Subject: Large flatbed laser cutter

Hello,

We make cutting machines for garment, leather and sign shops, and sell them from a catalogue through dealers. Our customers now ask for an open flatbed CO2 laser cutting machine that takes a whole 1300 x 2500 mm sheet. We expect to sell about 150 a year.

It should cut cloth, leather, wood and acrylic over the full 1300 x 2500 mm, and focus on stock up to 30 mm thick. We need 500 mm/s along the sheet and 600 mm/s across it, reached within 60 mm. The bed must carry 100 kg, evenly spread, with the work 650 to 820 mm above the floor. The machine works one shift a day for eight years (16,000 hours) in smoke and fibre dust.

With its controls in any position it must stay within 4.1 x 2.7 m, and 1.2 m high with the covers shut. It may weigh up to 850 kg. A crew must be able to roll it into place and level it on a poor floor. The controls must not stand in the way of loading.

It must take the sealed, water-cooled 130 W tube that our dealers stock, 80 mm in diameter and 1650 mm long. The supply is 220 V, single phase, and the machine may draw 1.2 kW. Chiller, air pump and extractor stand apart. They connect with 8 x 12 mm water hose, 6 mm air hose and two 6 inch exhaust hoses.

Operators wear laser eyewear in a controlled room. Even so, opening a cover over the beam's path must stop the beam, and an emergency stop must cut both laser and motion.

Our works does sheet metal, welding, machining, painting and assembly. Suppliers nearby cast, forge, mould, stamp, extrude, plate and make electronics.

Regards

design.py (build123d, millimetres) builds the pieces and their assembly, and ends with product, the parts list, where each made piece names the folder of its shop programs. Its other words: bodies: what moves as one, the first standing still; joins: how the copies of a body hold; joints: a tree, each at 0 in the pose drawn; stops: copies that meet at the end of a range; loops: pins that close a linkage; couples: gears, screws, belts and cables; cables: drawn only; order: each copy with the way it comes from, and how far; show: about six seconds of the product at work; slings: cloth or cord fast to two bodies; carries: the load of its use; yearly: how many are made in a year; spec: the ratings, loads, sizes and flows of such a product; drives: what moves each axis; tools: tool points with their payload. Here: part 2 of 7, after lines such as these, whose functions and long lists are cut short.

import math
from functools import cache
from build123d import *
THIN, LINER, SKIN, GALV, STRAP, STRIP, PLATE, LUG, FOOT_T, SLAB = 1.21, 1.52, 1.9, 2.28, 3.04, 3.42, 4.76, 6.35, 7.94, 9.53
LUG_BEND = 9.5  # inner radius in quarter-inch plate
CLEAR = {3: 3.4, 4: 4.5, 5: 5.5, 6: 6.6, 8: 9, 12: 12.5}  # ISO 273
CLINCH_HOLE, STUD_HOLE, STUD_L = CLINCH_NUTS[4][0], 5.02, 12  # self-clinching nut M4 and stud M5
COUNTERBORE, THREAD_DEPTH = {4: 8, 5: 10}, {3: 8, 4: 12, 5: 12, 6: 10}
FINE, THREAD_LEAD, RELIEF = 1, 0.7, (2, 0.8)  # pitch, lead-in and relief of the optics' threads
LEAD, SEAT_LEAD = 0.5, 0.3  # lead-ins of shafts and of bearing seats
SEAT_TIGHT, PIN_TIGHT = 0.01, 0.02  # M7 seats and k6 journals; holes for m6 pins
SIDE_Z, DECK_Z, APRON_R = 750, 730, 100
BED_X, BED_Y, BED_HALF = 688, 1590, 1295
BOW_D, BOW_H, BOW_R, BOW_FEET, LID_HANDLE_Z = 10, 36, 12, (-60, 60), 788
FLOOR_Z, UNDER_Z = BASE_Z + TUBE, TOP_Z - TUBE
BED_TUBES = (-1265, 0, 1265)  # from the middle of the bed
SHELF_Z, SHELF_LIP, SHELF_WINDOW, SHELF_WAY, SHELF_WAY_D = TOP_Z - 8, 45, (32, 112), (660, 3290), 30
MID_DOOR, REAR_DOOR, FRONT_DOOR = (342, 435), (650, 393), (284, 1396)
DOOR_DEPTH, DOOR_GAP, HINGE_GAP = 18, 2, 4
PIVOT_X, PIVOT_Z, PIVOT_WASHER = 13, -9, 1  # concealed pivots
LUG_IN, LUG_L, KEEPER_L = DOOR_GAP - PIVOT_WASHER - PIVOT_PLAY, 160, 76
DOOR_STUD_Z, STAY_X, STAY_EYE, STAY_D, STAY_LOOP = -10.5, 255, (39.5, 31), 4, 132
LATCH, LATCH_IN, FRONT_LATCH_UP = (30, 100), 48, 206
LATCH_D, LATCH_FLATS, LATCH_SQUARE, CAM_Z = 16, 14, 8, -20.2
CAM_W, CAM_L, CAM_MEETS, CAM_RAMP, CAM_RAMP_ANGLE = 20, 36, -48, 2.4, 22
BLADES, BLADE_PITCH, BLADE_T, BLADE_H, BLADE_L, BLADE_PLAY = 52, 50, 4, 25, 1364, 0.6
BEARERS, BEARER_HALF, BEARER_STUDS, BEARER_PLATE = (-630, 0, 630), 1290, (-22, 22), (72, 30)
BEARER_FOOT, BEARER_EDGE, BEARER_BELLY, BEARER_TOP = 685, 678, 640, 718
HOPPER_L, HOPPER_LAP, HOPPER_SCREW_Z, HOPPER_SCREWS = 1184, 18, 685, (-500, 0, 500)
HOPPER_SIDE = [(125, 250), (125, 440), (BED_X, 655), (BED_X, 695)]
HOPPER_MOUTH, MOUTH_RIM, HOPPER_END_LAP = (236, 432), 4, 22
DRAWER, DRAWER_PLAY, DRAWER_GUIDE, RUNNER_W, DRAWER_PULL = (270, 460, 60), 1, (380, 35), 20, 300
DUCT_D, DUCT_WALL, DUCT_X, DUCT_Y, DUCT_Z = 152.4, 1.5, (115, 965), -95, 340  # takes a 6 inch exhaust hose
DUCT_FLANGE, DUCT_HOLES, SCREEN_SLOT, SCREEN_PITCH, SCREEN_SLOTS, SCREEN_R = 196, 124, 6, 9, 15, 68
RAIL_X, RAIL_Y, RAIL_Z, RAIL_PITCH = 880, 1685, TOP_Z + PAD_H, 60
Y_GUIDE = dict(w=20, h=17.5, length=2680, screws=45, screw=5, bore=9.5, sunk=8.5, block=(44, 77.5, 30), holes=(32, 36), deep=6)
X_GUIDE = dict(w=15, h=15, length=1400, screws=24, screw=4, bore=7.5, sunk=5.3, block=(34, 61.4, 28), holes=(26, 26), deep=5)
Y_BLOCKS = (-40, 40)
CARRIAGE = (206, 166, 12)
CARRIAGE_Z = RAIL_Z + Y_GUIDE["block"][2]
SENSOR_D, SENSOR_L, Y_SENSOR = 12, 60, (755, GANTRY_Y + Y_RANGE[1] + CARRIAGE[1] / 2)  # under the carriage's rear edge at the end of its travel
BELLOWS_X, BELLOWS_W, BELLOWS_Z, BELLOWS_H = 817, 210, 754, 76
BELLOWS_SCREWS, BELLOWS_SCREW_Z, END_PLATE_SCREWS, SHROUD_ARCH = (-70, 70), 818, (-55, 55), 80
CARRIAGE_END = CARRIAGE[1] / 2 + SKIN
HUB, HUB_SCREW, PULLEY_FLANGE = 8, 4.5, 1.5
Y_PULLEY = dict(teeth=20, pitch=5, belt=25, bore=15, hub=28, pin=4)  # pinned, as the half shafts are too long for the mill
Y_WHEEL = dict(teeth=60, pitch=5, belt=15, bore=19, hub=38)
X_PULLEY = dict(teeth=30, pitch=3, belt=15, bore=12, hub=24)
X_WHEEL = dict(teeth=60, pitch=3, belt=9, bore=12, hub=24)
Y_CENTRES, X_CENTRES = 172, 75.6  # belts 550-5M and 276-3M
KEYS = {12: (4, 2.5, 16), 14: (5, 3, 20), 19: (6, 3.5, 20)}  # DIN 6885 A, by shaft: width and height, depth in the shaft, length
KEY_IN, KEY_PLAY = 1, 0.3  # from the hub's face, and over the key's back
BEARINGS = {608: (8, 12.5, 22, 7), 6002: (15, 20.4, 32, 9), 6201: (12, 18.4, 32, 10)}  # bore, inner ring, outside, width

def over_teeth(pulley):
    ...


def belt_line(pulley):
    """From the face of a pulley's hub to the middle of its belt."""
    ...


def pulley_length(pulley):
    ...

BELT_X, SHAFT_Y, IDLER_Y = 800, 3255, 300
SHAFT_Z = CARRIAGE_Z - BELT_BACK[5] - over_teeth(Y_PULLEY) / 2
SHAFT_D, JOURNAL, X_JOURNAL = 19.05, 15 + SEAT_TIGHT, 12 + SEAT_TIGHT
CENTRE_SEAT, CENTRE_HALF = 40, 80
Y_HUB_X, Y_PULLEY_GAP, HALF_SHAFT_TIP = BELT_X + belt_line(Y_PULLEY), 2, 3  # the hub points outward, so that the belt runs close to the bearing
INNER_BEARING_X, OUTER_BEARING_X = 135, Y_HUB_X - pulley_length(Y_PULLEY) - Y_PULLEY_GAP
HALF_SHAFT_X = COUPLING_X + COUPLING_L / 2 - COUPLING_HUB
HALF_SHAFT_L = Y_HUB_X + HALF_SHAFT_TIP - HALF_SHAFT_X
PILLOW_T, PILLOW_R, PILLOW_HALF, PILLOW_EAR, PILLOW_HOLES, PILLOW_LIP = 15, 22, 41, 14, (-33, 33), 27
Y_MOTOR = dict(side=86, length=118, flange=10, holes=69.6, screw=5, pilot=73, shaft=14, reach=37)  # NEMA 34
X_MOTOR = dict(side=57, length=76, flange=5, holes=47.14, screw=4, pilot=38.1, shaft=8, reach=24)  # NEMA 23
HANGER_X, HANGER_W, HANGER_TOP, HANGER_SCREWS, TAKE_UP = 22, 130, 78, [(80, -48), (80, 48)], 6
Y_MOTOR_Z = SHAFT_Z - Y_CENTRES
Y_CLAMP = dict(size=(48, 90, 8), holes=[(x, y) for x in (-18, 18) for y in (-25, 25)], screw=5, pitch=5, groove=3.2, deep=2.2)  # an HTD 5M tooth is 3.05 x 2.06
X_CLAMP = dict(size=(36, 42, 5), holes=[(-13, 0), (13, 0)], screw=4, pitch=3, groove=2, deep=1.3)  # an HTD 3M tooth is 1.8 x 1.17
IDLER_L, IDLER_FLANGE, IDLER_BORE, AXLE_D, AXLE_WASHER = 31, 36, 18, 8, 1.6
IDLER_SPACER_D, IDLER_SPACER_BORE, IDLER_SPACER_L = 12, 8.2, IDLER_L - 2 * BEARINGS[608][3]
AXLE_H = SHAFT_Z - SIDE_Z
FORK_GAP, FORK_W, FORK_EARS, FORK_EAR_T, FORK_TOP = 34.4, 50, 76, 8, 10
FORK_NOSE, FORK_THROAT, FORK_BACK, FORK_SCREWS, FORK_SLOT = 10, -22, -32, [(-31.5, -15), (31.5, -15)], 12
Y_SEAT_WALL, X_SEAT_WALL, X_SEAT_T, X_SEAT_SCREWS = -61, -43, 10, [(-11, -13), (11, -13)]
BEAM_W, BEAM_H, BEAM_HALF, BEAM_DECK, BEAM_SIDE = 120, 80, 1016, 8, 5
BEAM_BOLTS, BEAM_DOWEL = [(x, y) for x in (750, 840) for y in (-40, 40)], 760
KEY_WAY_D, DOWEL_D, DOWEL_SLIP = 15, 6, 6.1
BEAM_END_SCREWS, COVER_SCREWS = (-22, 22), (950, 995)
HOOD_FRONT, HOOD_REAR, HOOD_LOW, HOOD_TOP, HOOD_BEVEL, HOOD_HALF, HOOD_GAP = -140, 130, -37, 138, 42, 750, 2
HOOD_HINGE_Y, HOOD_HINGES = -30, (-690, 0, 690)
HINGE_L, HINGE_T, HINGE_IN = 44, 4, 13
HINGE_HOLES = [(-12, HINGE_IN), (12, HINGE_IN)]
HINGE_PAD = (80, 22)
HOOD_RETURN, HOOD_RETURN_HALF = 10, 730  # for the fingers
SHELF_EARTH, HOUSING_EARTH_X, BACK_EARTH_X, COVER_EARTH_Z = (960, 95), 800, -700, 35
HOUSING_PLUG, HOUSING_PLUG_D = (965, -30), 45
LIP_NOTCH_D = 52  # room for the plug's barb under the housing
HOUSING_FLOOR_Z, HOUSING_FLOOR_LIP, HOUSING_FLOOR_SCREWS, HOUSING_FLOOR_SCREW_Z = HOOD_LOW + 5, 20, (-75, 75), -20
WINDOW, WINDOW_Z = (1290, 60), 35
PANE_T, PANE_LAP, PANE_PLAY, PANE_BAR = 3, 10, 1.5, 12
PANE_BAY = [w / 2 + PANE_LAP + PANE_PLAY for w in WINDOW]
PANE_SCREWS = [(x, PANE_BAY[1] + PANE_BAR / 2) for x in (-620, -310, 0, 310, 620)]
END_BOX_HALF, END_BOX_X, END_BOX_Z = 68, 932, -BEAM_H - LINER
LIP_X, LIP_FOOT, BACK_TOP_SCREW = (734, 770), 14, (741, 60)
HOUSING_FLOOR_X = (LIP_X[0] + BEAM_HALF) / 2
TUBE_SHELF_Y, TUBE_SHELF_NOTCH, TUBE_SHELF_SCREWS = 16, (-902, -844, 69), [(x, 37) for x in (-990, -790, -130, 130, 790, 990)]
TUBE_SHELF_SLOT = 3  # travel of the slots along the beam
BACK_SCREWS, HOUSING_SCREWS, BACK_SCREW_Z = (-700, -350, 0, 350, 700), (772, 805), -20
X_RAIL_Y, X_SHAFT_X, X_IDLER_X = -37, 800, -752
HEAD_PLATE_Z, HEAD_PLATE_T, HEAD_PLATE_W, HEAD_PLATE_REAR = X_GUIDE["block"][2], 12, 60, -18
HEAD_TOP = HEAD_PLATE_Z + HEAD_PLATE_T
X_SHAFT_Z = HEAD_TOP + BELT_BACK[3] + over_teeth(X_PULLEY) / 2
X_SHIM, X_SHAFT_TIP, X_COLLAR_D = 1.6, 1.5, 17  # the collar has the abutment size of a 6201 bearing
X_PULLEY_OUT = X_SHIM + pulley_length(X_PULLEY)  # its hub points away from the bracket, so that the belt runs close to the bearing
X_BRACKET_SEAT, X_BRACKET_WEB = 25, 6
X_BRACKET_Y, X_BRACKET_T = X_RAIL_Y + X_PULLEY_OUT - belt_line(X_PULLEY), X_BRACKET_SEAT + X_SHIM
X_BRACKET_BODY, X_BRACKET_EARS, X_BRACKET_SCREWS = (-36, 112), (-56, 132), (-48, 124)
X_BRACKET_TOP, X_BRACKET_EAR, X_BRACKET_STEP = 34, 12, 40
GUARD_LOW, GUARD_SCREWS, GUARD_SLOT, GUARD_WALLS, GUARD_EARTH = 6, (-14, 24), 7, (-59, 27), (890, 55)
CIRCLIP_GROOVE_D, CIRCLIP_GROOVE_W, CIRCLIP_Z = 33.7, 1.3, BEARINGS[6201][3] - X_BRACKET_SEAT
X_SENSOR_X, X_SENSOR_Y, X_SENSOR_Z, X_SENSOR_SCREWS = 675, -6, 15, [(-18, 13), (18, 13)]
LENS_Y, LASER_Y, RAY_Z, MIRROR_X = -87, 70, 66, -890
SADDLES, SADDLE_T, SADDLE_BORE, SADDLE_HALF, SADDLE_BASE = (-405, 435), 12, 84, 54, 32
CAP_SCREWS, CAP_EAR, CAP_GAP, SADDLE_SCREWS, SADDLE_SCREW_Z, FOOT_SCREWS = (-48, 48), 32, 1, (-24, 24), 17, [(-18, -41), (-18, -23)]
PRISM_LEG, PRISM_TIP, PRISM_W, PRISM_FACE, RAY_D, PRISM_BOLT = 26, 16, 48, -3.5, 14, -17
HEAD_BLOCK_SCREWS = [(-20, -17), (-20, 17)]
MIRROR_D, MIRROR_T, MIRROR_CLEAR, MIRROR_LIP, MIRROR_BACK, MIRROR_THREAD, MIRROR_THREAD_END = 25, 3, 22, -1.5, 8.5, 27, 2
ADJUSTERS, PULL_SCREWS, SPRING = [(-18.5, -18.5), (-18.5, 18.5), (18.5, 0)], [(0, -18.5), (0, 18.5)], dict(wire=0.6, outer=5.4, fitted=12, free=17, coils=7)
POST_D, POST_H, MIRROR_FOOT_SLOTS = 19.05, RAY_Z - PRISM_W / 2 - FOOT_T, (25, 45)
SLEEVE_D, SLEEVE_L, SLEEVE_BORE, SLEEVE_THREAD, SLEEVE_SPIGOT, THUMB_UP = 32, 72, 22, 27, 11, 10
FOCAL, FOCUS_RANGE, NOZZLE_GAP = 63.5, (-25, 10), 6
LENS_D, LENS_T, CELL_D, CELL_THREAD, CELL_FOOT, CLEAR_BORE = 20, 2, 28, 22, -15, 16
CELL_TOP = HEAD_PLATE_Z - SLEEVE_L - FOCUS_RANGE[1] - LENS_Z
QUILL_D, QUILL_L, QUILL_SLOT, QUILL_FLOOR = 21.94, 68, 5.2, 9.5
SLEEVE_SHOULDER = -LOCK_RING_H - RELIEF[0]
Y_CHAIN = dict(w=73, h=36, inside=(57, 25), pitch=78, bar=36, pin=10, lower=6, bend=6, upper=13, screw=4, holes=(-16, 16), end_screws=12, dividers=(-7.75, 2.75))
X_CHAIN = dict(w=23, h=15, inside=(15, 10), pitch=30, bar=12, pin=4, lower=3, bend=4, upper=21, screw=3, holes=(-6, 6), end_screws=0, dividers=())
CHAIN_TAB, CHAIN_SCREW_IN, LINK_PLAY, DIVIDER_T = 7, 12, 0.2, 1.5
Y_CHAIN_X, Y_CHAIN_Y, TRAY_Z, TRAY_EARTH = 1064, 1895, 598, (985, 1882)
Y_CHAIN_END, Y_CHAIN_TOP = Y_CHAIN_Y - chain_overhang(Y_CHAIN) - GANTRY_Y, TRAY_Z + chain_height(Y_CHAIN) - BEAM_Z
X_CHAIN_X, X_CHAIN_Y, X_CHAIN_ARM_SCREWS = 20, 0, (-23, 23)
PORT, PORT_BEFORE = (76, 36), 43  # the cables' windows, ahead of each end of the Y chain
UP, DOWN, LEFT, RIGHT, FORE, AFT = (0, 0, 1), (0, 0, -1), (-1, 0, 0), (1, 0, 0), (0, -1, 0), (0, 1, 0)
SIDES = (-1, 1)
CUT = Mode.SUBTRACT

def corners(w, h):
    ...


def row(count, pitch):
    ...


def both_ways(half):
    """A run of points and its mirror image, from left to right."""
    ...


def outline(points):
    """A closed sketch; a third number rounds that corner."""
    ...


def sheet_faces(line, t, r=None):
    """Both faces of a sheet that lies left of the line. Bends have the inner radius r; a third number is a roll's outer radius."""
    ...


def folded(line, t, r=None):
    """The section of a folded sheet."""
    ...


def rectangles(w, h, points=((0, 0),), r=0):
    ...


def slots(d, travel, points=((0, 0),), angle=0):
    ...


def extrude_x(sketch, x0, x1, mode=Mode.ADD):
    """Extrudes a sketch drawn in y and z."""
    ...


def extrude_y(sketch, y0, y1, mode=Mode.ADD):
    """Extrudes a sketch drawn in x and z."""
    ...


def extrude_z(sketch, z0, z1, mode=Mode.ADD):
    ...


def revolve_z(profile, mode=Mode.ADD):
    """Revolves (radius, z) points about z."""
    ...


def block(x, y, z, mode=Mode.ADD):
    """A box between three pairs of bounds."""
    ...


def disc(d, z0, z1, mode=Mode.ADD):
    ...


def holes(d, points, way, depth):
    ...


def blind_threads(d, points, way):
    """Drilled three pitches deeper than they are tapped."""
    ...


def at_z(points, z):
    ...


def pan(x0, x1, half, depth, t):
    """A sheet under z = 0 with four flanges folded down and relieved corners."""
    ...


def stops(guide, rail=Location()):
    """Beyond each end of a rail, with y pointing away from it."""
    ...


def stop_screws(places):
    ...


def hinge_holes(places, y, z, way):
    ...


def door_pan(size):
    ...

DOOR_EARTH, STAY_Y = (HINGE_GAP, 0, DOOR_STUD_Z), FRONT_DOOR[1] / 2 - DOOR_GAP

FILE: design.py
def make_cabinet_door():
    with BuildPart() as door:
        door_pan(REAR_DOOR)
        holes(STUD_HOLE, [DOOR_EARTH], RIGHT, THIN)
        extrude_z(slots(5, 50, [(380 + x, y) for x in row(20, 14) for y in (50, 125)], 90), -THIN, 0, CUT)
    return door.part


def make_pivot_lug():
    """Runs on along the doorway's edge, and stiffens it"""
    with BuildPart() as lug:
        extrude_z(rectangles(LUG_L, -2 * (PIVOT_Z + SKIN), [(LUG_L / 2 - PIVOT_X + 1, 0)]), -PLATE, 0)
        holes(4, [(0, 0, 0)], DOWN, PLATE)
    return lug.part


def make_keeper():
    """The door shuts against its front, and the cam turns in behind it"""
    with BuildPart() as keeper:
        extrude_y(folded([(LATCH_IN + x, z) for x, z in ((-14, -DOOR_DEPTH - SKIN), (4, -DOOR_DEPTH - SKIN), (4, -2 * SKIN), (14, -2 * SKIN))], SKIN), -KEEPER_L / 2, KEEPER_L / 2)
        holes(CLEAR[4], [(STAY_EYE[0], s * STAY_EYE[1], -DOOR_DEPTH) for s in SIDES], DOWN, SKIN)
    return keeper.part


CAM_EDGE = Pos(CAM_L, 0) * Rot(0, 0, CAM_MEETS) * Pos(CAM_W / 2, 0, -CAM_RAMP)  # where the cam first meets its keeper


def make_latch_cam():
    """Its ramp draws the door in"""
    with BuildPart() as cam:
        with BuildSketch():
            with Locations((CAM_L / 2, 0)):
                SlotCenterToCenter(CAM_L, CAM_W)
            Rectangle(LATCH_SQUARE + 0.2, LATCH_SQUARE + 0.2, mode=CUT)
        extrude(amount=-STRAP)
        split(bisect_by=Plane(CAM_EDGE * Rot(0, CAM_RAMP_ANGLE, 0)), keep=Keep.BOTTOM)
    return cam.part


# ======================================================================== Bed and extraction
BLADE_SECTION = both_ways([(BLADE_T / 2, 0), (BLADE_T / 2, BLADE_H - 8), (0.5, BLADE_H)])


def make_bed_slat():
    with BuildPart() as blade:
        extrude_x(outline(BLADE_SECTION), -BLADE_L / 2, BLADE_L / 2)
    return blade.part


def make_bearer():
    edge, belly, top = (z - BEARER_FOOT for z in (BEARER_EDGE, BEARER_BELLY, BEARER_TOP))
    span, half = BED_TUBES[2], PLATE / 2
    with BuildPart() as bearer:
        extrude_x(outline(both_ways([(55, edge), (140, belly), (span - 140, belly), (span - 55, edge), (BEARER_HALF, edge), (BEARER_HALF, top)])), -half, half)
        extrude_x(rectangles(BEARER_PLATE[1] + BLADE_PLAY, 2 * (PLATE - edge), [(y, edge) for y in BED_TUBES]), -half, half, CUT)
        extrude_x(rectangles(BLADE_T + BLADE_PLAY, BLADE_H, [(y, DECK_Z - BLADE_H / 2 - BEARER_FOOT) for y in row(BLADES, BLADE_PITCH)]), -half, half, CUT)
    return bearer.part


def make_bearer_foot():
    """Welded across a notch of the bearer, with a levelling stud on each side."""
    with BuildPart() as foot:
        extrude_z(rectangles(*BEARER_PLATE, r=4), 0, PLATE)
        holes(CLEAR[8], [(x, 0, 0) for x in BEARER_STUDS], UP, PLATE)
    return foot.part


SLOPE_LINE = [(HOPPER_SIDE[1][0] - THIN, HOPPER_SIDE[1][1] - lap) for lap in (HOPPER_LAP, 0)] + HOPPER_SIDE[2:]


def make_hopper_trough():
    (x, low), (_, high) = HOPPER_SIDE[:2]
    with BuildPart() as trough:
        extrude_y(folded(both_ways([(x, low), (x, high - 3)]), THIN), -HOPPER_L / 2, HOPPER_L / 2)
        holes(DUCT_D + 1, [(x, DUCT_Y, DUCT_Z)], LEFT, THIN)
        extrude_z(rectangles(*HOPPER_MOUTH, r=4), low, low + THIN, CUT)  # the scrap falls through into the drawer
    return trough.part


def make_hopper_side():
    with BuildPart() as side:
        extrude_y(folded(SLOPE_LINE, THIN), -HOPPER_L / 2, HOPPER_L / 2)
        holes(CLEAR[5], [(BED_X, y, HOPPER_SCREW_Z) for y in HOPPER_SCREWS], LEFT, THIN)
    return side.part


def make_hopper_end():
    """Slopes from the trough's mouth up to a bed tube, and laps over it."""
    foot, knee = (HOPPER_MOUTH[1] / 2 + MOUTH_RIM, HOPPER_SIDE[0][1] + THIN), (HOPPER_L / 2, UNDER_Z)
    slope, wall = math.atan2(knee[1] - foot[1], knee[0] - foot[0]), SLOPE_LINE[0][0]
    lap, low, high, top = sheet_faces(SLOPE_LINE, THIN)[1]
    edge = [(wall, foot[1], 3), (wall, lap[1] - THIN), (lap[0], lap[1] - THIN), low[:2], (*high[:2], 3), top]
    on_slope = Plane(Pos(0, *foot) * Rot(math.degrees(slope), 0, 0))
    with BuildPart() as end:
        extrude_x(folded([foot, knee, (knee[0] + HOPPER_END_LAP, UNDER_Z)], THIN), -BED_X, BED_X)
        extrude(on_slope * outline(both_ways([(x, (z - foot[1]) / math.sin(slope), *r) for x, z, *r in edge])), amount=2 * HOPPER_END_LAP, both=True, mode=Mode.INTERSECT)
    return end.part


def make_scrap_drawer():
    w, length, depth = DRAWER
    with BuildPart() as drawer:
        pan(-w / 2, w / 2, length / 2, depth, LINER)
        holes(CLEAR[5], [(-w / 2, y, -depth / 2) for y in BOW_FEET], RIGHT, LINER)
    return drawer.part


def make_drawer_guide():
    """A fence on the bay's floor, open to the left."""
    x, y, (length, high) = DRAWER[0] / 2, DRAWER[1] / 2 + DRAWER_PLAY, DRAWER_GUIDE
    with BuildPart() as guide:
        extrude_z(folded([(x - length, y), (x, y), (x, -y), (x - length, -y)], SKIN), 0, high)
    return guide.part


def make_drawer_runner():
    """Lifts the drawer over the bay's sill."""
    with BuildPart() as runner:
        extrude_z(rectangles(DRAWER_GUIDE[0] - RUNNER_W, RUNNER_W, r=5), 0, SLAB)
    return runner.part


def round_tube(d, wall, length):
    with BuildPart() as tube:
        with BuildSketch():
            Circle(d / 2)
            Circle(d / 2 - wall, mode=CUT)
        extrude(amount=length)
    return tube.part


def make_exhaust_duct():
    return round_tube(DUCT_D, DUCT_WALL, DUCT_X[1] - DUCT_X[0])


def make_duct_screen():
    with BuildPart() as screen:
        with BuildSketch():
            Circle(DUCT_D / 2)
            for y in row(SCREEN_SLOTS, SCREEN_PITCH):
                with Locations((0, y)):
                    SlotCenterToCenter(round(2 * math.sqrt(SCREEN_R ** 2 - y ** 2)), SCREEN_SLOT, mode=CUT)
        extrude(amount=-SKIN)
    return screen.part


def make_duct_flange():
    with BuildPart() as flange:
        with BuildSketch():
            Circle(DUCT_FLANGE / 2)
            Circle(DUCT_D / 2 + 0.15, mode=CUT)
            with GridLocations(DUCT_HOLES, DUCT_HOLES, 2, 2):
                Circle(CLEAR[4] / 2, mode=CUT)
        extrude(amount=SKIN)
    return flange.part


# ======================================================================== Y drive
def stepped_shaft(steps):
    """Revolves (diameter, from, to) steps, with a lead-in at both ends."""
    side = [(d / 2, z) for d, z0, z1 in steps for z in (z0, z1)]
    (r0, z0), (r1, z1) = side[0], side[-1]
    revolve_z([(0, z0), (r0 - LEAD, z0), (r0, z0 + LEAD), *side[1:-1], (r1, z1 - LEAD), (r1 - LEAD, z1), (0, z1)])


def key_outline(bore, hub=0, way=1):
    """The key of a pulley whose hub's face lies at z = hub, and which runs from there along way."""
    width, _, length = KEYS[bore]
    return slots(width, length - width, [(0, hub + way * (KEY_IN + length / 2))], 90)


def key_floor(bore):
    return bore / 2 - KEYS[bore][1]


def keyway(bore, hub, way=1):
    extrude_x(key_outline(bore, hub, way), key_floor(bore), bore, CUT)


def make_key(bore):
    with BuildPart() as key:
        extrude_x(key_outline(bore), 0, KEYS[bore][0])
    return key.part


HALF_SHAFT_PIN = (JOURNAL / 2, 0, Y_HUB_X - HUB_SCREW - HALF_SHAFT_X)
HALF_SHAFT_SHOULDERS = (INNER_BEARING_X + BEARINGS[6002][3] - HALF_SHAFT_X, OUTER_BEARING_X - BEARINGS[6002][3] - HALF_SHAFT_X)


def make_half_shaft():
    inner, outer = HALF_SHAFT_SHOULDERS
    with BuildPart() as shaft:
        stepped_shaft([(JOURNAL, 0, inner), (SHAFT_D, inner, outer), (JOURNAL, outer, HALF_SHAFT_L)])
        holes(Y_PULLEY["pin"] - PIN_TIGHT, [HALF_SHAFT_PIN], LEFT, JOURNAL)
    return shaft.part


def make_centre_shaft():
    with BuildPart() as shaft:
        stepped_shaft([(JOURNAL, -CENTRE_HALF, -CENTRE_SEAT), (Y_WHEEL["bore"], -CENTRE_SEAT, CENTRE_SEAT), (JOURNAL, CENTRE_SEAT, CENTRE_HALF)])
        keyway(Y_WHEEL["bore"], belt_line(Y_WHEEL), -1)
    return shaft.part


def bearing_seat(number, z, way, deep=None):
    """An M7 seat about z with a lead-in, from the face at z inward."""
    r, w = (BEARINGS[number][2] - SEAT_TIGHT) / 2, deep or BEARINGS[number][3]
    revolve_z([(0, z), (r + SEAT_LEAD, z), (r, z + way * SEAT_LEAD), (r, z + way * w), (0, z + way * w)], CUT)


PILLOW_BASE = SHELF_Z - SHAFT_Z


def pillow_outline():
    ear = PILLOW_BASE + PILLOW_EAR
    return outline(both_ways([(PILLOW_HALF, PILLOW_BASE), (PILLOW_HALF, ear, 2), (PILLOW_R, ear, 5.5), (PILLOW_R, PILLOW_R, 16)]))


def make_bearing_block():
    with BuildPart() as pillow:
        extrude_z(pillow_outline(), -PILLOW_T, 0)
        disc(PILLOW_LIP, -PILLOW_T, 0, CUT)
        bearing_seat(6002, 0, -1)
        holes(CLEAR[6], [(x, PILLOW_BASE, -PILLOW_T / 2) for x in PILLOW_HOLES], AFT, PILLOW_EAR)
    return pillow.part


def make_motor_hanger():
    """Hangs under the shelf; the motor slides in its slots to tighten the belt."""
    axis = Y_MOTOR_Z - SHELF_Z + LUG
    with BuildPart() as hanger:
        extrude_y(folded([(HANGER_X + HANGER_TOP, 0), (HANGER_X, 0), (HANGER_X, axis - 55)], LUG, LUG_BEND), -HANGER_W / 2, HANGER_W / 2)
        extrude_x(slots(Y_MOTOR["pilot"] + 0.4, TAKE_UP, [(0, axis)], 90), HANGER_X, HANGER_X + LUG, CUT)
        extrude_x(slots(CLEAR[5], TAKE_UP, [(y, axis + z) for y, z in motor_holes(Y_MOTOR)], 90), HANGER_X, HANGER_X + LUG, CUT)
        holes(6, at_z(HANGER_SCREWS, 0), DOWN, LUG)
    return hanger.part


def fork_outline():
    return outline(both_ways([(FORK_GAP / 2, FORK_THROAT, 7), (FORK_GAP / 2, FORK_NOSE), (FORK_EARS / 2, FORK_NOSE), (FORK_EARS / 2, FORK_BACK)]))


def make_idler_fork():
    """The axle lies along x, and the belt leaves toward +y."""
    with BuildPart() as fork:
        extrude_z(fork_outline(), -AXLE_H, FORK_TOP)
        for s in SIDES:
            block((s * FORK_W / 2, s * FORK_EARS / 2), (FORK_BACK, FORK_NOSE), (FORK_EAR_T - AXLE_H, FORK_TOP), CUT)
        extrude_z(slots(CLEAR[5], FORK_SLOT, FORK_SCREWS, 90), -AXLE_H, 0, CUT)
        holes(AXLE_D, [(-FORK_W / 2, 0, 0)], RIGHT, FORK_W)
        holes(5, [(0, FORK_BACK, 0)], AFT, FORK_THROAT - FORK_BACK)
    return fork.part


def idler(pulley):
    track, half = over_teeth(pulley) / 2, pulley["belt"] / 2 + 1
    with BuildPart() as wheel:
        revolve_z([(r, z) for z, r in both_ways([(half, track), (half, IDLER_FLANGE / 2), (IDLER_L / 2, IDLER_FLANGE / 2), (IDLER_L / 2, IDLER_BORE / 2)])])
        for s in SIDES:
            bearing_seat(608, s * IDLER_L / 2, -s)
    return wheel.part


def make_y_idler():
    return idler(Y_PULLEY)


def make_x_idler():
    return idler(X_PULLEY)


def make_idler_spacer():
    """Between the inner rings, so that no end load passes through the balls."""
    return make_ring(IDLER_SPACER_BORE, IDLER_SPACER_D, IDLER_SPACER_L)


def clamp_grooves(clamp):
    return row(int(clamp["size"][1] / clamp["pitch"]) - 1, clamp["pitch"])


def belt_clamp(clamp, belt):
    """Its grooves take the teeth of both ends of the belt."""
    w, length, t = clamp["size"]
    with BuildPart() as plate:
        extrude_z(rectangles(w, length, r=3), -t, 0)
        extrude_z(slots(clamp["groove"], belt, [(0, y) for y in clamp_grooves(clamp)]), -clamp["deep"], 0, CUT)
        holes(CLEAR[clamp["screw"]], at_z(clamp["holes"], 0), DOWN, t)
    return plate.part


def make_y_belt_clamp():
    return belt_clamp(Y_CLAMP, Y_PULLEY["belt"])


def make_x_belt_clamp():
    return belt_clamp(X_CLAMP, X_PULLEY["belt"])


CARRIAGE_SUNK = 5.5
Y_BLOCK_SCREWS = [(RAIL_X - BELLOWS_X + x, at + y) for at in Y_BLOCKS for x, y in corners(*Y_GUIDE["holes"])]
Y_CLAMP_SCREWS = [(BELT_X - BELLOWS_X + x, y) for x, y in Y_CLAMP["holes"]]


def make_carriage_plate():
    w, length, t = CARRIAGE
    with BuildPart() as plate:
        extrude_z(rectangles(w, length, r=4), 0, t)
        with Locations(*at_z(Y_BLOCK_SCREWS, t)):
            CounterBoreHole(CLEAR[5] / 2, COUNTERBORE[5] / 2, CARRIAGE_SUNK)
        holes(Y_CLAMP["screw"], at_z(Y_CLAMP_SCREWS, t), DOWN, t)
        holes(8, [(x - BELLOWS_X, y, t) for x, y in BEAM_BOLTS], DOWN, t)
        holes(DOWEL_D - PIN_TIGHT, [(BEAM_DOWEL - BELLOWS_X, 0, t)], DOWN, t)
        for s in SIDES:
            blind_threads(4, [(x, s * length / 2, t / 2) for x in END_PLATE_SCREWS], (0, -s, 0))
    return plate.part


SHROUD_Z = (BELLOWS_Z - CARRIAGE_Z, BELLOWS_Z + BELLOWS_H - CARRIAGE_Z)


def make_carriage_shroud():
    """Two go round each carriage: each carries a bellows, and closes one side."""
    w = BELLOWS_W / 2
    with BuildPart() as shroud:
        extrude_z(folded([(w, SKIN + 0.5 - CARRIAGE_END), (w, CARRIAGE_END), (-w, CARRIAGE_END)], SKIN), *SHROUD_Z)
        block((0, w), (-BEAM_W / 2 - 1, BEAM_W / 2 + 1), (CARRIAGE[2] - 1, BELLOWS_H), CUT)
        block((-SHROUD_ARCH, SHROUD_ARCH), (0, CARRIAGE_END), (SHROUD_Z[0], 1), CUT)  # over rail and belt
        holes(CLEAR[4], [(x, CARRIAGE_END, BELLOWS_SCREW_Z - CARRIAGE_Z) for x in BELLOWS_SCREWS], FORE, SKIN)
        holes(CLEAR[4], [(x, CARRIAGE_END, CARRIAGE[2] / 2) for x in END_PLATE_SCREWS], FORE, SKIN)
    return shroud.part


# ======================================================================== Gantry
X_FORK = Pos(X_IDLER_X, X_RAIL_Y, X_SHAFT_Z) * Rot(0, 0, -90)
X_RAIL = Pos(0, X_RAIL_Y) * Rot(0, 0, 90)
MIRROR_FEET = [Pos(MIRROR_X - PRISM_BOLT, LASER_Y + PRISM_BOLT) * Rot(0, 0, 180), Pos(MIRROR_X - PRISM_BOLT, LENS_Y - PRISM_BOLT)]
ON_BEAM = {  # threads in the beam's top
    "X seat": [(X_IDLER_X + y, X_RAIL_Y + x) for x, y in X_SEAT_SCREWS],
    "X bracket": [(X_SHAFT_X + x, X_BRACKET_Y + X_BRACKET_T / 2) for x in X_BRACKET_SCREWS],
    "mirror feet": [tuple((foot * Pos(0, y)).position)[:2] for foot in MIRROR_FEET for y in MIRROR_FOOT_SLOTS],
    "saddles": [(at + x, LASER_Y + y) for at in SADDLES for x, y in FOOT_SCREWS],
    "sensor": [(X_SENSOR_X + x, X_SENSOR_Y + y) for x, y in X_SENSOR_SCREWS],
    "chain": [(X_CHAIN_X + CHAIN_SCREW_IN, X_CHAIN_Y + y) for y in X_CHAIN["holes"]],
    "rail": [(x, X_RAIL_Y) for x in row(X_GUIDE["screws"], RAIL_PITCH)],  # drilled through the rail itself, which stays with its beam
}
BEAM_THREADS = {
    3: ON_BEAM["chain"],
    4: ON_BEAM["rail"] + ON_BEAM["sensor"],
    5: ON_BEAM["X seat"] + ON_BEAM["X bracket"] + ON_BEAM["mirror feet"] + ON_BEAM["saddles"] + TUBE_SHELF_SCREWS + stop_screws(stops(X_GUIDE, X_RAIL)),
}


def bevelled(w, h, c):
    return [(y, z - BEAM_H / 2) for y, z in both_ways([(w / 2 - c, -h / 2), (w / 2, c - h / 2), (w / 2, h / 2 - c), (w / 2 - c, h / 2)])]


BEAM_SIDE_THREADS = [(s * HOUSING_FLOOR_X + x, -BEAM_W / 2, HOUSING_FLOOR_SCREW_Z) for s in SIDES for x in HOUSING_FLOOR_SCREWS]
BEAM_OUTSIDE, BEAM_INSIDE = bevelled(BEAM_W, BEAM_H, 1.5), bevelled(BEAM_W - 2 * BEAM_SIDE, BEAM_H - 2 * BEAM_DECK, 3)


def make_beam():
    with BuildPart() as beam:
        extrude_x(outline(BEAM_OUTSIDE), -BEAM_HALF, BEAM_HALF)
        extrude_x(outline(BEAM_INSIDE), -BEAM_HALF, BEAM_HALF, CUT)
        for d, points in BEAM_THREADS.items():
            holes(d, at_z(points, 0), DOWN, BEAM_DECK)
        holes(4, BEAM_SIDE_THREADS, AFT, BEAM_SIDE)
        for s in SIDES:
            holes(KEY_WAY_D, [(s * x, y, 0) for x, y in BEAM_BOLTS], DOWN, BEAM_DECK)  # the bolts and their key pass here
            holes(CLEAR[8], [(s * x, y, -BEAM_H) for x, y in BEAM_BOLTS], UP, BEAM_DECK)
            holes(DOWEL_SLIP, [(s * BEAM_DOWEL, 0, -BEAM_H)], UP, BEAM_DECK)
            holes(4, [(s * x, 0, -BEAM_H) for x in COVER_SCREWS], UP, BEAM_DECK)
            blind_threads(4, [(s * BEAM_HALF, y, -BEAM_DECK / 2) for y in BEAM_END_SCREWS], (-s, 0, 0))
    return beam.part


X_PILOT_SLOT = X_MOTOR["pilot"] + 0.3


def x_bracket_outline():
    base, ear = -X_SHAFT_Z, X_BRACKET_EAR - X_SHAFT_Z
    (a, b), (c, d) = X_BRACKET_EARS, X_BRACKET_BODY
    return outline([(a, base), (b, base), (b, ear, 2), (d, ear, 7), (d, X_BRACKET_TOP, 5), (c, X_BRACKET_TOP, 12), (c, ear, 7), (a, ear, 2)])


def x_bracket_recess():
    end, top = X_BRACKET_EARS[1], X_BRACKET_TOP + 15
    return outline([(X_BRACKET_STEP, -X_BRACKET_TOP, 7), (end, -X_BRACKET_TOP), (end, top), (X_BRACKET_STEP, top)])


def make_x_drive_bracket():
    """The shaft lies along z, and the motor stands in the recess beside it"""
    with BuildPart() as bracket:
        extrude_z(x_bracket_outline(), -X_BRACKET_T, 0)
        extrude_z(x_bracket_recess(), X_BRACKET_WEB - X_BRACKET_T, 0, CUT)
        extrude_z(slots(X_PILOT_SLOT, TAKE_UP, [(X_CENTRES, 0)]), -X_BRACKET_T, 0, CUT)
        extrude_z(slots(CLEAR[4], TAKE_UP, [(X_CENTRES + x, y) for x, y in motor_holes(X_MOTOR)]), -X_BRACKET_T, 0, CUT)
        disc(PILLOW_LIP, -X_BRACKET_T, 0, CUT)
        bearing_seat(6201, 0, -1, X_BRACKET_SEAT)
        disc(CIRCLIP_GROOVE_D, CIRCLIP_Z, CIRCLIP_Z + CIRCLIP_GROOVE_W, CUT)  # the rear bearing, between lip and circlip, locates the shaft
        holes(CLEAR[5], [(x, -X_SHAFT_Z, -X_BRACKET_T / 2) for x in X_BRACKET_SCREWS], AFT, X_BRACKET_EAR)
        blind_threads(4, [(x, X_BRACKET_TOP, -X_BRACKET_T / 2) for x in GUARD_SCREWS], FORE)
    return bracket.part


GUARD_Z = X_SHAFT_Z + X_BRACKET_TOP
GUARD_HOLES = [(X_SHAFT_X + x, X_BRACKET_Y + X_BRACKET_T / 2) for x in GUARD_SCREWS]


def belt_guard(end, wall, rim, lap, top):
    """A pan that stands against one face of the bracket; its top flange laps over the bracket."""
    x0, x1, relief, way = X_SHAFT_X + X_BRACKET_BODY[0], X_SHAFT_X + end, 2.5 * THIN, 1 if wall < rim else -1
    extrude_z(folded([(x0, rim), (x0, wall), (x1, wall), (x1, rim)][::way], THIN), GUARD_LOW, top - relief)
    extrude_x(folded([(lap, top), (wall, top), (wall, GUARD_LOW)][::way], THIN), x0 + relief, x1 - relief)
    holes(CLEAR[4], at_z(GUARD_HOLES, top), DOWN, THIN)


def make_reduction_guard():
    with BuildPart() as guard:
        belt_guard(X_BRACKET_BODY[1] + 2, GUARD_WALLS[1], X_BRACKET_Y + X_BRACKET_T + 1, X_BRACKET_Y, GUARD_Z + THIN)
        holes(STUD_HOLE, [(GUARD_EARTH[0], GUARD_WALLS[1], GUARD_EARTH[1])], FORE, THIN)
    return guard.part


def make_pulley_guard():
    runs = [(X_BRACKET_Y, X_SHAFT_Z + s * over_teeth(X_PULLEY) / 2) for s in SIDES]
    with BuildPart() as guard:
        belt_guard(X_BRACKET_STEP, GUARD_WALLS[0], X_BRACKET_Y - 1, X_BRACKET_Y + X_BRACKET_T, GUARD_Z + 2 * THIN)
        extrude_x(rectangles(2 * pulley_length(X_PULLEY), GUARD_SLOT, runs), 0, X_SHAFT_X, CUT)
    return guard.part


X_SHAFT_ENDS = (-X_BRACKET_T - pulley_length(X_WHEEL), X_PULLEY_OUT + X_SHAFT_TIP)
X_SHAFT_HUBS = (X_PULLEY_OUT, -X_BRACKET_T)
X_COLLAR = (BEARINGS[6201][3] - X_BRACKET_SEAT, -BEARINGS[6201][3])


def make_x_shaft():
    """Both inner rings are pressed up to its collar"""
    start, end = X_SHAFT_ENDS
    with BuildPart() as shaft:
        stepped_shaft([(X_JOURNAL, start, X_COLLAR[0]), (X_COLLAR_D, *X_COLLAR), (X_JOURNAL, X_COLLAR[1], end)])
        for hub in X_SHAFT_HUBS:
            keyway(X_PULLEY["bore"], hub, -1)
    return shaft.part


X_SEAT_TOP, X_SEAT_SUNK = 8, 10


def make_x_idler_seat():
    back = X_SEAT_WALL - X_SEAT_T
    with BuildPart() as seat:
        extrude_x(outline([(back, -X_SHAFT_Z), (FORK_NOSE, -X_SHAFT_Z), (FORK_NOSE, -AXLE_H), (X_SEAT_WALL, -AXLE_H), (X_SEAT_WALL, X_SEAT_TOP), (back, X_SEAT_TOP)]), -FORK_EARS / 2, FORK_EARS / 2)
        holes(CLEAR[5], at_z(X_SEAT_SCREWS, -AXLE_H), DOWN, X_SHAFT_Z)
        holes(COUNTERBORE[5], at_z(X_SEAT_SCREWS, -AXLE_H), DOWN, X_SEAT_SUNK)
        blind_threads(5, at_z(FORK_SCREWS, -AXLE_H), DOWN)
        holes(CLEAR[5], [(0, back, 0)], AFT, X_SEAT_T)
    return seat.part


def make_sensor_bracket():
    with BuildPart() as bracket:
        extrude_x(folded([(0, X_SENSOR_Z + 11), (0, 0), (20, 0)], SKIN), -25, 25)
        holes(CLEAR[SENSOR_D], [(0, 0, X_SENSOR_Z)], AFT, SKIN)
        holes(CLEAR[4], at_z(X_SENSOR_SCREWS, 0), UP, SKIN)
    return bracket.part


REAR_SCREWS = [*BACK_SCREWS, *(s * x for s in SIDES for x in HOUSING_SCREWS)]


def make_tube_shelf():
    """Floors the gantry behind the beam from end to end, with a notch for the first mirror's foot. One round hole near its middle sets it"""
    rear = HOOD_REAR - THIN
    fixed, *slotted = sorted(TUBE_SHELF_SCREWS + ON_BEAM["saddles"], key=lambda at: abs(at[0]))
    with BuildPart() as shelf:
        extrude_x(folded([(rear, HOOD_LOW + 2), (rear, LINER), (TUBE_SHELF_Y, LINER)], LINER), -BEAM_HALF, BEAM_HALF)
        block(TUBE_SHELF_NOTCH[:2], (TUBE_SHELF_Y, TUBE_SHELF_NOTCH[2]), (0, LINER), CUT)
        holes(CLEAR[5], at_z([fixed], 0), UP, LINER)
        extrude_z(slots(CLEAR[5], TUBE_SHELF_SLOT, slotted), 0, LINER, CUT)
        holes(CLINCH_HOLE, [(x, rear, BACK_SCREW_Z) for x in REAR_SCREWS], FORE, LINER)
        holes(STUD_HOLE, [(x, SHELF_EARTH[1], 0) for x in (-SHELF_EARTH[0], -HOUSING_EARTH_X, SHELF_EARTH[0])], UP, LINER)
    return shelf.part


HOOD_LINE = [(HOOD_REAR, HOOD_LOW), (HOOD_REAR, HOOD_TOP), (HOOD_FRONT + HOOD_BEVEL, HOOD_TOP), (HOOD_FRONT, HOOD_TOP - HOOD_BEVEL), (HOOD_FRONT, HOOD_LOW)]
HINGE_EARTHS = [(HOOD_HINGES[0], HOOD_HINGE_Y + s * HINGE_IN, HOOD_TOP) for s in SIDES]  # under the left hinge


def make_hinge_pad():
    """Spreads a hinge's torque over the sheet"""
    with BuildPart() as pad:
        extrude_z(rectangles(*HINGE_PAD, r=3), 0, STRAP)
        holes(CLINCH_HOLE, [(x, 0, 0) for x, _ in HINGE_HOLES], UP, STRAP)
        disc(CLEAR[5], 0, STRAP, CUT)
    return pad.part

def make_hood():
    with BuildPart() as hood:
        extrude_x(folded([(HOOD_HINGE_Y - 1, HOOD_TOP), *HOOD_LINE[2:], (HOOD_FRONT + HOOD_RETURN, HOOD_LOW)], THIN), HOOD_GAP - HOOD_HALF, HOOD_HALF - HOOD_GAP)
        for s in SIDES:
            block((s * HOOD_RETURN_HALF, s * HOOD_HALF), (HOOD_FRONT, HOOD_FRONT + HOOD_RETURN), (HOOD_LOW, HOOD_LOW + 2.5 * THIN), CUT)
        extrude_y(rectangles(*WINDOW, [(0, WINDOW_Z)], 3), HOOD_FRONT, HOOD_FRONT + THIN, CUT)
        holes(CLEAR[4], hinge_holes(HOOD_HINGES, HOOD_HINGE_Y, HOOD_TOP, -1), DOWN, THIN)
        holes(STUD_HOLE, [HINGE_EARTHS[0]], DOWN, THIN)
    return hood.part


def make_hood_back():
    with BuildPart() as back:
        extrude_x(folded([*HOOD_LINE[:2], (HOOD_HINGE_Y + 1, HOOD_TOP)], THIN), HOOD_GAP - HOOD_HALF, HOOD_HALF - HOOD_GAP)
        holes(CLEAR[4], hinge_holes(HOOD_HINGES, HOOD_HINGE_Y, HOOD_TOP, 1), DOWN, THIN)
        holes(STUD_HOLE, [HINGE_EARTHS[1]], DOWN, THIN)
        holes(STUD_HOLE, [(BACK_EARTH_X, HOOD_REAR, COVER_EARTH_Z)], FORE, THIN)
        holes(CLEAR[4], [(x, HOOD_REAR, BACK_SCREW_Z) for x in BACK_SCREWS], FORE, THIN)
        holes(CLEAR[4], LIP_SCREWS[:2], FORE, THIN)
    return back.part


def make_window():
    with BuildPart() as pane:
        extrude_z(rectangles(WINDOW[0] + 2 * PANE_LAP, WINDOW[1] + 2 * PANE_LAP, r=4), 0, PANE_T)
    return pane.part


def make_window_bar():
    """Two of them fence the pane in, with room for it to grow"""
    x, y = PANE_BAY
    with BuildPart() as bar:
        extrude_z(outline(both_ways([(x, y), (x, y - PANE_BAR), (x + PANE_BAR, y - PANE_BAR), (x + PANE_BAR, y + PANE_BAR)])), 0, STRIP)
        holes(3, at_z(PANE_SCREWS, 0), UP, STRIP)
    return bar.part


def make_window_strip():
    x, y = PANE_BAY
    with BuildPart() as strip:
        extrude_z(outline(both_ways([(x + PANE_BAR, y - PANE_LAP, 2), (x + PANE_BAR, y + PANE_BAR, 2)])), 0, SKIN)
        holes(CLEAR[3], at_z(PANE_SCREWS, 0), UP, SKIN)
    return strip.part


LIP_SHIFT = BEAM_HALF - LIP_X[1]
LIP_SCREWS = [(s * (BACK_TOP_SCREW[0] + shift), HOOD_REAR, HOOD_TOP - BACK_TOP_SCREW[1]) for shift in (0, LIP_SHIFT) for s in SIDES]


def housing_sheet():
    """With three screws out it lifts straight off its two lips, which stay on the beam with the end plate."""
    extrude_x(folded(HOOD_LINE, THIN), HOOD_HALF, BEAM_HALF)
    holes(CLEAR[4], [(x, HOOD_REAR, BACK_SCREW_Z) for x in HOUSING_SCREWS] + LIP_SCREWS[3:], FORE, THIN)
    holes(STUD_HOLE, [(HOUSING_EARTH_X, HOOD_REAR, COVER_EARTH_Z)], FORE, THIN)


def make_right_housing():
    with BuildPart() as housing:
        housing_sheet()
        holes(HOUSING_PLUG_D, [(*HOUSING_PLUG, HOOD_TOP)], DOWN, THIN)
        extrude_y(slots(4, 50, [(930 + x, 85) for x in row(8, 12)], 90), HOOD_REAR - THIN, HOOD_REAR, CUT)  # vents for the motor
    return housing.part


def make_left_housing():
    with BuildPart() as housing:
        housing_sheet()
        mirror(about=Plane.YZ, mode=Mode.REPLACE)
    return housing.part


def make_housing_floor():
    """Closes an end housing from below, ahead of the beam"""
    half, side = BEAM_HALF - HOUSING_FLOOR_X, -BEAM_W / 2
    with BuildPart() as floor:
        extrude_x(folded([(HOOD_FRONT + 2 * THIN, HOUSING_FLOOR_Z), (side, HOUSING_FLOOR_Z), (side, HOUSING_FLOOR_Z + HOUSING_FLOOR_LIP)], LINER), -half, half)
        holes(CLEAR[4], [(x, side, HOUSING_FLOOR_SCREW_Z) for x in HOUSING_FLOOR_SCREWS], FORE, LINER)
    return floor.part


def lip_sheet():
    """Two carry each housing, and the hood shuts on the inner one. Its front is welded to the floor, and its foot stands on the tube shelf"""
    inside = sheet_faces([(HOOD_REAR - LIP_FOOT, LINER - THIN), (HOOD_REAR, LINER - THIN), *HOOD_LINE[1:]], THIN)[1]
    extrude_x(folded([p[:2] for p in inside], THIN), *LIP_X)
    holes(CLINCH_HOLE, [(BACK_TOP_SCREW[0], HOOD_REAR - THIN, HOOD_TOP - BACK_TOP_SCREW[1])], FORE, THIN)


def make_right_lip():
    with BuildPart() as lip:
        lip_sheet()
        holes(LIP_NOTCH_D, [(HOUSING_PLUG[0] - LIP_SHIFT, HOUSING_PLUG[1], HOOD_TOP - THIN)], DOWN, THIN)
    return lip.part


def make_left_lip():
    with BuildPart() as lip:
        lip_sheet()
        mirror(about=Plane.YZ, mode=Mode.REPLACE)
    return lip.part


GANTRY_PORT = (Y_CHAIN_END - PORT_BEFORE, Y_CHAIN_TOP - Y_CHAIN["h"] / 2)


def make_left_end_plate():
    with BuildPart() as plate:
        extrude_x(outline(sheet_faces(HOOD_LINE, THIN)[0] + both_ways([(END_BOX_HALF, END_BOX_Z, 2 * LINER), (END_BOX_HALF, HOOD_LOW)])), 0, SKIN)
        holes(CLEAR[4], [(0, y, -BEAM_DECK / 2) for y in BEAM_END_SCREWS], RIGHT, SKIN)
        holes(STUD_HOLE, [(0, SHELF_EARTH[1], COVER_EARTH_Z)], RIGHT, SKIN)
    return plate.part


def make_right_end_plate():
    with BuildPart() as plate:
        add(make_left_end_plate())
        extrude_x(rectangles(*PORT, [GANTRY_PORT], 8), 0, SKIN, CUT)
    return plate.part


def make_beam_end_cover():
    with BuildPart() as cover:
        extrude_x(folded(both_ways([(END_BOX_HALF, END_BOX_Z), (END_BOX_HALF, HOOD_LOW + 5)]), LINER), END_BOX_X, BEAM_HALF)
        holes(CLEAR[4], [(x, 0, END_BOX_Z) for x in COVER_SCREWS], UP, LINER)
    return cover.part


def make_y_chain_arm():
    top, reach = Y_CHAIN_TOP + CHAIN_TAB + STRAP, Y_CHAIN_X - BEAM_HALF - SKIN
    with BuildPart() as arm:
        extrude_y(folded([(reach + Y_CHAIN["w"] / 2, top), (0, top), (0, -30)], STRAP), -32, Y_CHAIN_END + 55)
        extrude_x(outline([(-32, 12), (Y_CHAIN_END, 12, 6), (Y_CHAIN_END, top), (-32, top)]), 0, 2 * reach, CUT)
        holes(CLEAR[4], [(0, y, -BEAM_DECK / 2) for y in BEAM_END_SCREWS], RIGHT, STRAP)
        holes(CLEAR[4], [(reach + x, Y_CHAIN_END + Y_CHAIN["end_screws"], top) for x in Y_CHAIN["holes"]], DOWN, STRAP)
    return arm.part


# ======================================================================== Tube saddles, about the tube's axis
def make_saddle_foot():
    base = LINER - RAY_Z
    with BuildPart() as foot:
        extrude_y(folded([(-30, base), (0, base), (0, base + 27)], SKIN), -50, SADDLE_BASE)
        holes(SADDLE_BORE + 2, [(0, 0, 0)], LEFT, SKIN)
        extrude_x(slots(CLEAR[4], TAKE_UP, [(y, SADDLE_SCREW_Z - RAY_Z) for y in SADDLE_SCREWS], 90), -SKIN, 0, CUT)
        holes(CLEAR[5], at_z(FOOT_SCREWS, base), UP, SKIN)
    return foot.part


def make_tube_saddle():
    with BuildPart() as saddle:
        extrude_x(outline(both_ways([(SADDLE_BASE, 8 - RAY_Z), (SADDLE_HALF, -26), (SADDLE_HALF, 0)])), 0, SADDLE_T)
        holes(SADDLE_BORE, [(0, 0, 0)], RIGHT, SADDLE_T)
        holes(4, [(0, y, SADDLE_SCREW_Z - RAY_Z) for y in SADDLE_SCREWS], RIGHT, SADDLE_T)
        blind_threads(4, [(SADDLE_T / 2, y, 0) for y in CAP_SCREWS], DOWN)
    return saddle.part


def make_saddle_cap():
    with BuildPart() as cap:
        with BuildSketch(Plane.YZ):
            Circle(SADDLE_HALF - 2)
            Rectangle(2 * SADDLE_HALF, 2 * CAP_EAR)
            Circle(SADDLE_BORE / 2, mode=CUT)
            with Locations((0, CAP_GAP)):
                Rectangle(2 * SADDLE_HALF, 2 * SADDLE_HALF, align=(Align.CENTER, Align.MAX), mode=CUT)
        extrude(amount=SADDLE_T)
        holes(CLEAR[4], [(SADDLE_T / 2, y, 0) for y in CAP_SCREWS], UP, CAP_EAR)
    return cap.part


# ======================================================================== Mirror mounts, about the middle of the mirror's face
MIRROR_TILT, INTO_SLOPE = Rot(0, 45, 0), Vector(-1, 0, -1).normalized()
PULL_THREADS = [(MIRROR_TILT * Pos(p)).position for p in at_z(PULL_SCREWS, PRISM_FACE)]


def prism_outline():
    slope = PRISM_FACE * math.sqrt(2) - PRISM_TIP
    return outline([(-PRISM_LEG, -PRISM_LEG), (PRISM_TIP, -PRISM_LEG), (PRISM_TIP, slope), (slope, PRISM_TIP), (-PRISM_LEG, PRISM_TIP)])


def prism():
    """The ray comes in along x and leaves downward; the mirror plate stands on the slope."""
    extrude_y(prism_outline(), -PRISM_W / 2, PRISM_W / 2)
    holes(RAY_D, [(-PRISM_LEG, 0, 0)], RIGHT, PRISM_LEG + PRISM_TIP)
    holes(RAY_D, [(0, 0, -PRISM_LEG)], UP, PRISM_LEG + PRISM_TIP)
    blind_threads(3, PULL_THREADS, INTO_SLOPE)


def make_mirror_block():
    with BuildPart() as mount:
        prism()
        holes(CLEAR[6], [(PRISM_BOLT, -PRISM_W / 2, PRISM_BOLT)], AFT, PRISM_W)
    return mount.part


def make_head_block():
    with BuildPart() as mount:
        prism()
        blind_threads(4, at_z(HEAD_BLOCK_SCREWS, -PRISM_LEG), UP)
    return mount.part


def make_mirror_plate():
    t = MIRROR_BACK - MIRROR_LIP
    with BuildPart() as plate:
        extrude_z(rectangles(PRISM_W, PRISM_W, r=4), MIRROR_LIP, MIRROR_BACK)
        disc(MIRROR_CLEAR, MIRROR_LIP, 0, CUT)
        disc(MIRROR_THREAD - FINE, 0, MIRROR_BACK, CUT)
        disc(MIRROR_THREAD, MIRROR_THREAD_END, MIRROR_BACK, CUT)  # M27 x 1
        holes(4, at_z(ADJUSTERS, MIRROR_BACK), DOWN, t)
        holes(CLEAR[3], at_z(PULL_SCREWS, MIRROR_BACK), DOWN, t)
    return plate.part


RING_NOSE, RING_SLOT = 2, (2, 1.2)
MIRROR_RING, LENS_RING = (MIRROR_THREAD, 24, 18, 7), (CELL_THREAD, 19.5, CLEAR_BORE, 6.5)  # thread, nose, bore, height


def threaded_ring(thread, nose, bore, high):
    """Its nose, at z = 0, bears on the optic; a slot takes the key."""
    with BuildPart() as ring:
        revolve_z([(bore / 2, 0), (nose / 2, 0), (nose / 2, RING_NOSE), (thread / 2 - LEAD, RING_NOSE), (thread / 2, RING_NOSE + LEAD), (thread / 2, high), (bore / 2, high)])
        extrude_z(rectangles(thread + 2, RING_SLOT[0]), high - RING_SLOT[1], high, CUT)
    return ring.part


def make_mirror_ring():
    return threaded_ring(*MIRROR_RING)


def make_lens_ring():
    return threaded_ring(*LENS_RING)


def make_mirror_spring():
    return round_tube(SPRING["outer"], SPRING["wire"], SPRING["fitted"])


def make_mirror_post():
    return round_tube(POST_D, (POST_D - CLEAR[6]) / 2, POST_H)


def make_mirror_foot():
    with BuildPart() as foot:
        extrude_z(rectangles(40, 72, [(0, 22)], 5), 0, FOOT_T)
        extrude_z(slots(CLEAR[5] + 0.3, 10, [(0, y) for y in MIRROR_FOOT_SLOTS]), 0, FOOT_T, CUT)
        holes(6, [(0, 0, 0)], UP, FOOT_T)
    return foot.part


# ======================================================================== Head
HEAD_SUNK = 4.5
X_BLOCK_SCREWS = [(x, X_RAIL_Y + y) for x, y in corners(*X_GUIDE["holes"])]
X_CLAMP_SCREWS = [(y, X_RAIL_Y + x) for x, y in X_CLAMP["holes"]]
HEAD_EDGE_Z = HEAD_PLATE_Z + HEAD_PLATE_T / 2


def make_head_plate():
    front = LENS_Y - PRISM_W / 2
    with BuildPart() as plate:
        extrude_z(rectangles(HEAD_PLATE_W, HEAD_PLATE_REAR - front, [(0, (front + HEAD_PLATE_REAR) / 2)], 2), HEAD_PLATE_Z, HEAD_TOP)
        with Locations(*at_z(X_BLOCK_SCREWS, HEAD_TOP)):
            CounterBoreHole(CLEAR[4] / 2, COUNTERBORE[4] / 2, HEAD_SUNK)
        holes(4, at_z(X_CLAMP_SCREWS, HEAD_TOP), DOWN, HEAD_PLATE_T)
        holes(SLEEVE_THREAD, [(0, LENS_Y, HEAD_TOP)], DOWN, HEAD_PLATE_T)  # M27 x 1
        holes(CLEAR[4], [(x, LENS_Y + y, HEAD_TOP) for x, y in HEAD_BLOCK_SCREWS], DOWN, HEAD_PLATE_T)
        blind_threads(3, [(x, HEAD_PLATE_REAR, HEAD_EDGE_Z) for x in X_CHAIN_ARM_SCREWS], FORE)
    return plate.part


def spigot(d, z0, z1):
    """A fine thread above a shoulder: relief, crest and lead-in."""
    (wide, deep), r = RELIEF, d / 2
    return [(r - deep, z0), (r - deep, z0 + wide), (r, z0 + wide), (r, z1 - THREAD_LEAD), (r - THREAD_LEAD, z1)]


def make_sleeve():
    r, bore = SLEEVE_D / 2, SLEEVE_BORE / 2
    with BuildPart() as sleeve:
        revolve_z([(bore, -SLEEVE_L), (r - 2 * LEAD, -SLEEVE_L), (r, 2 * LEAD - SLEEVE_L), (r, SLEEVE_SHOULDER), *spigot(SLEEVE_THREAD, SLEEVE_SHOULDER, SLEEVE_SPIGOT), (bore, SLEEVE_SPIGOT)])
        holes(5, [(0, -r, THUMB_UP - SLEEVE_L)], AFT, r)
    return sleeve.part


def quill_slot():
    travel = FOCUS_RANGE[1] - FOCUS_RANGE[0]
    return slots(QUILL_SLOT, travel + 5 - QUILL_SLOT, [(0, CELL_TOP + THUMB_UP + travel / 2)], 90)
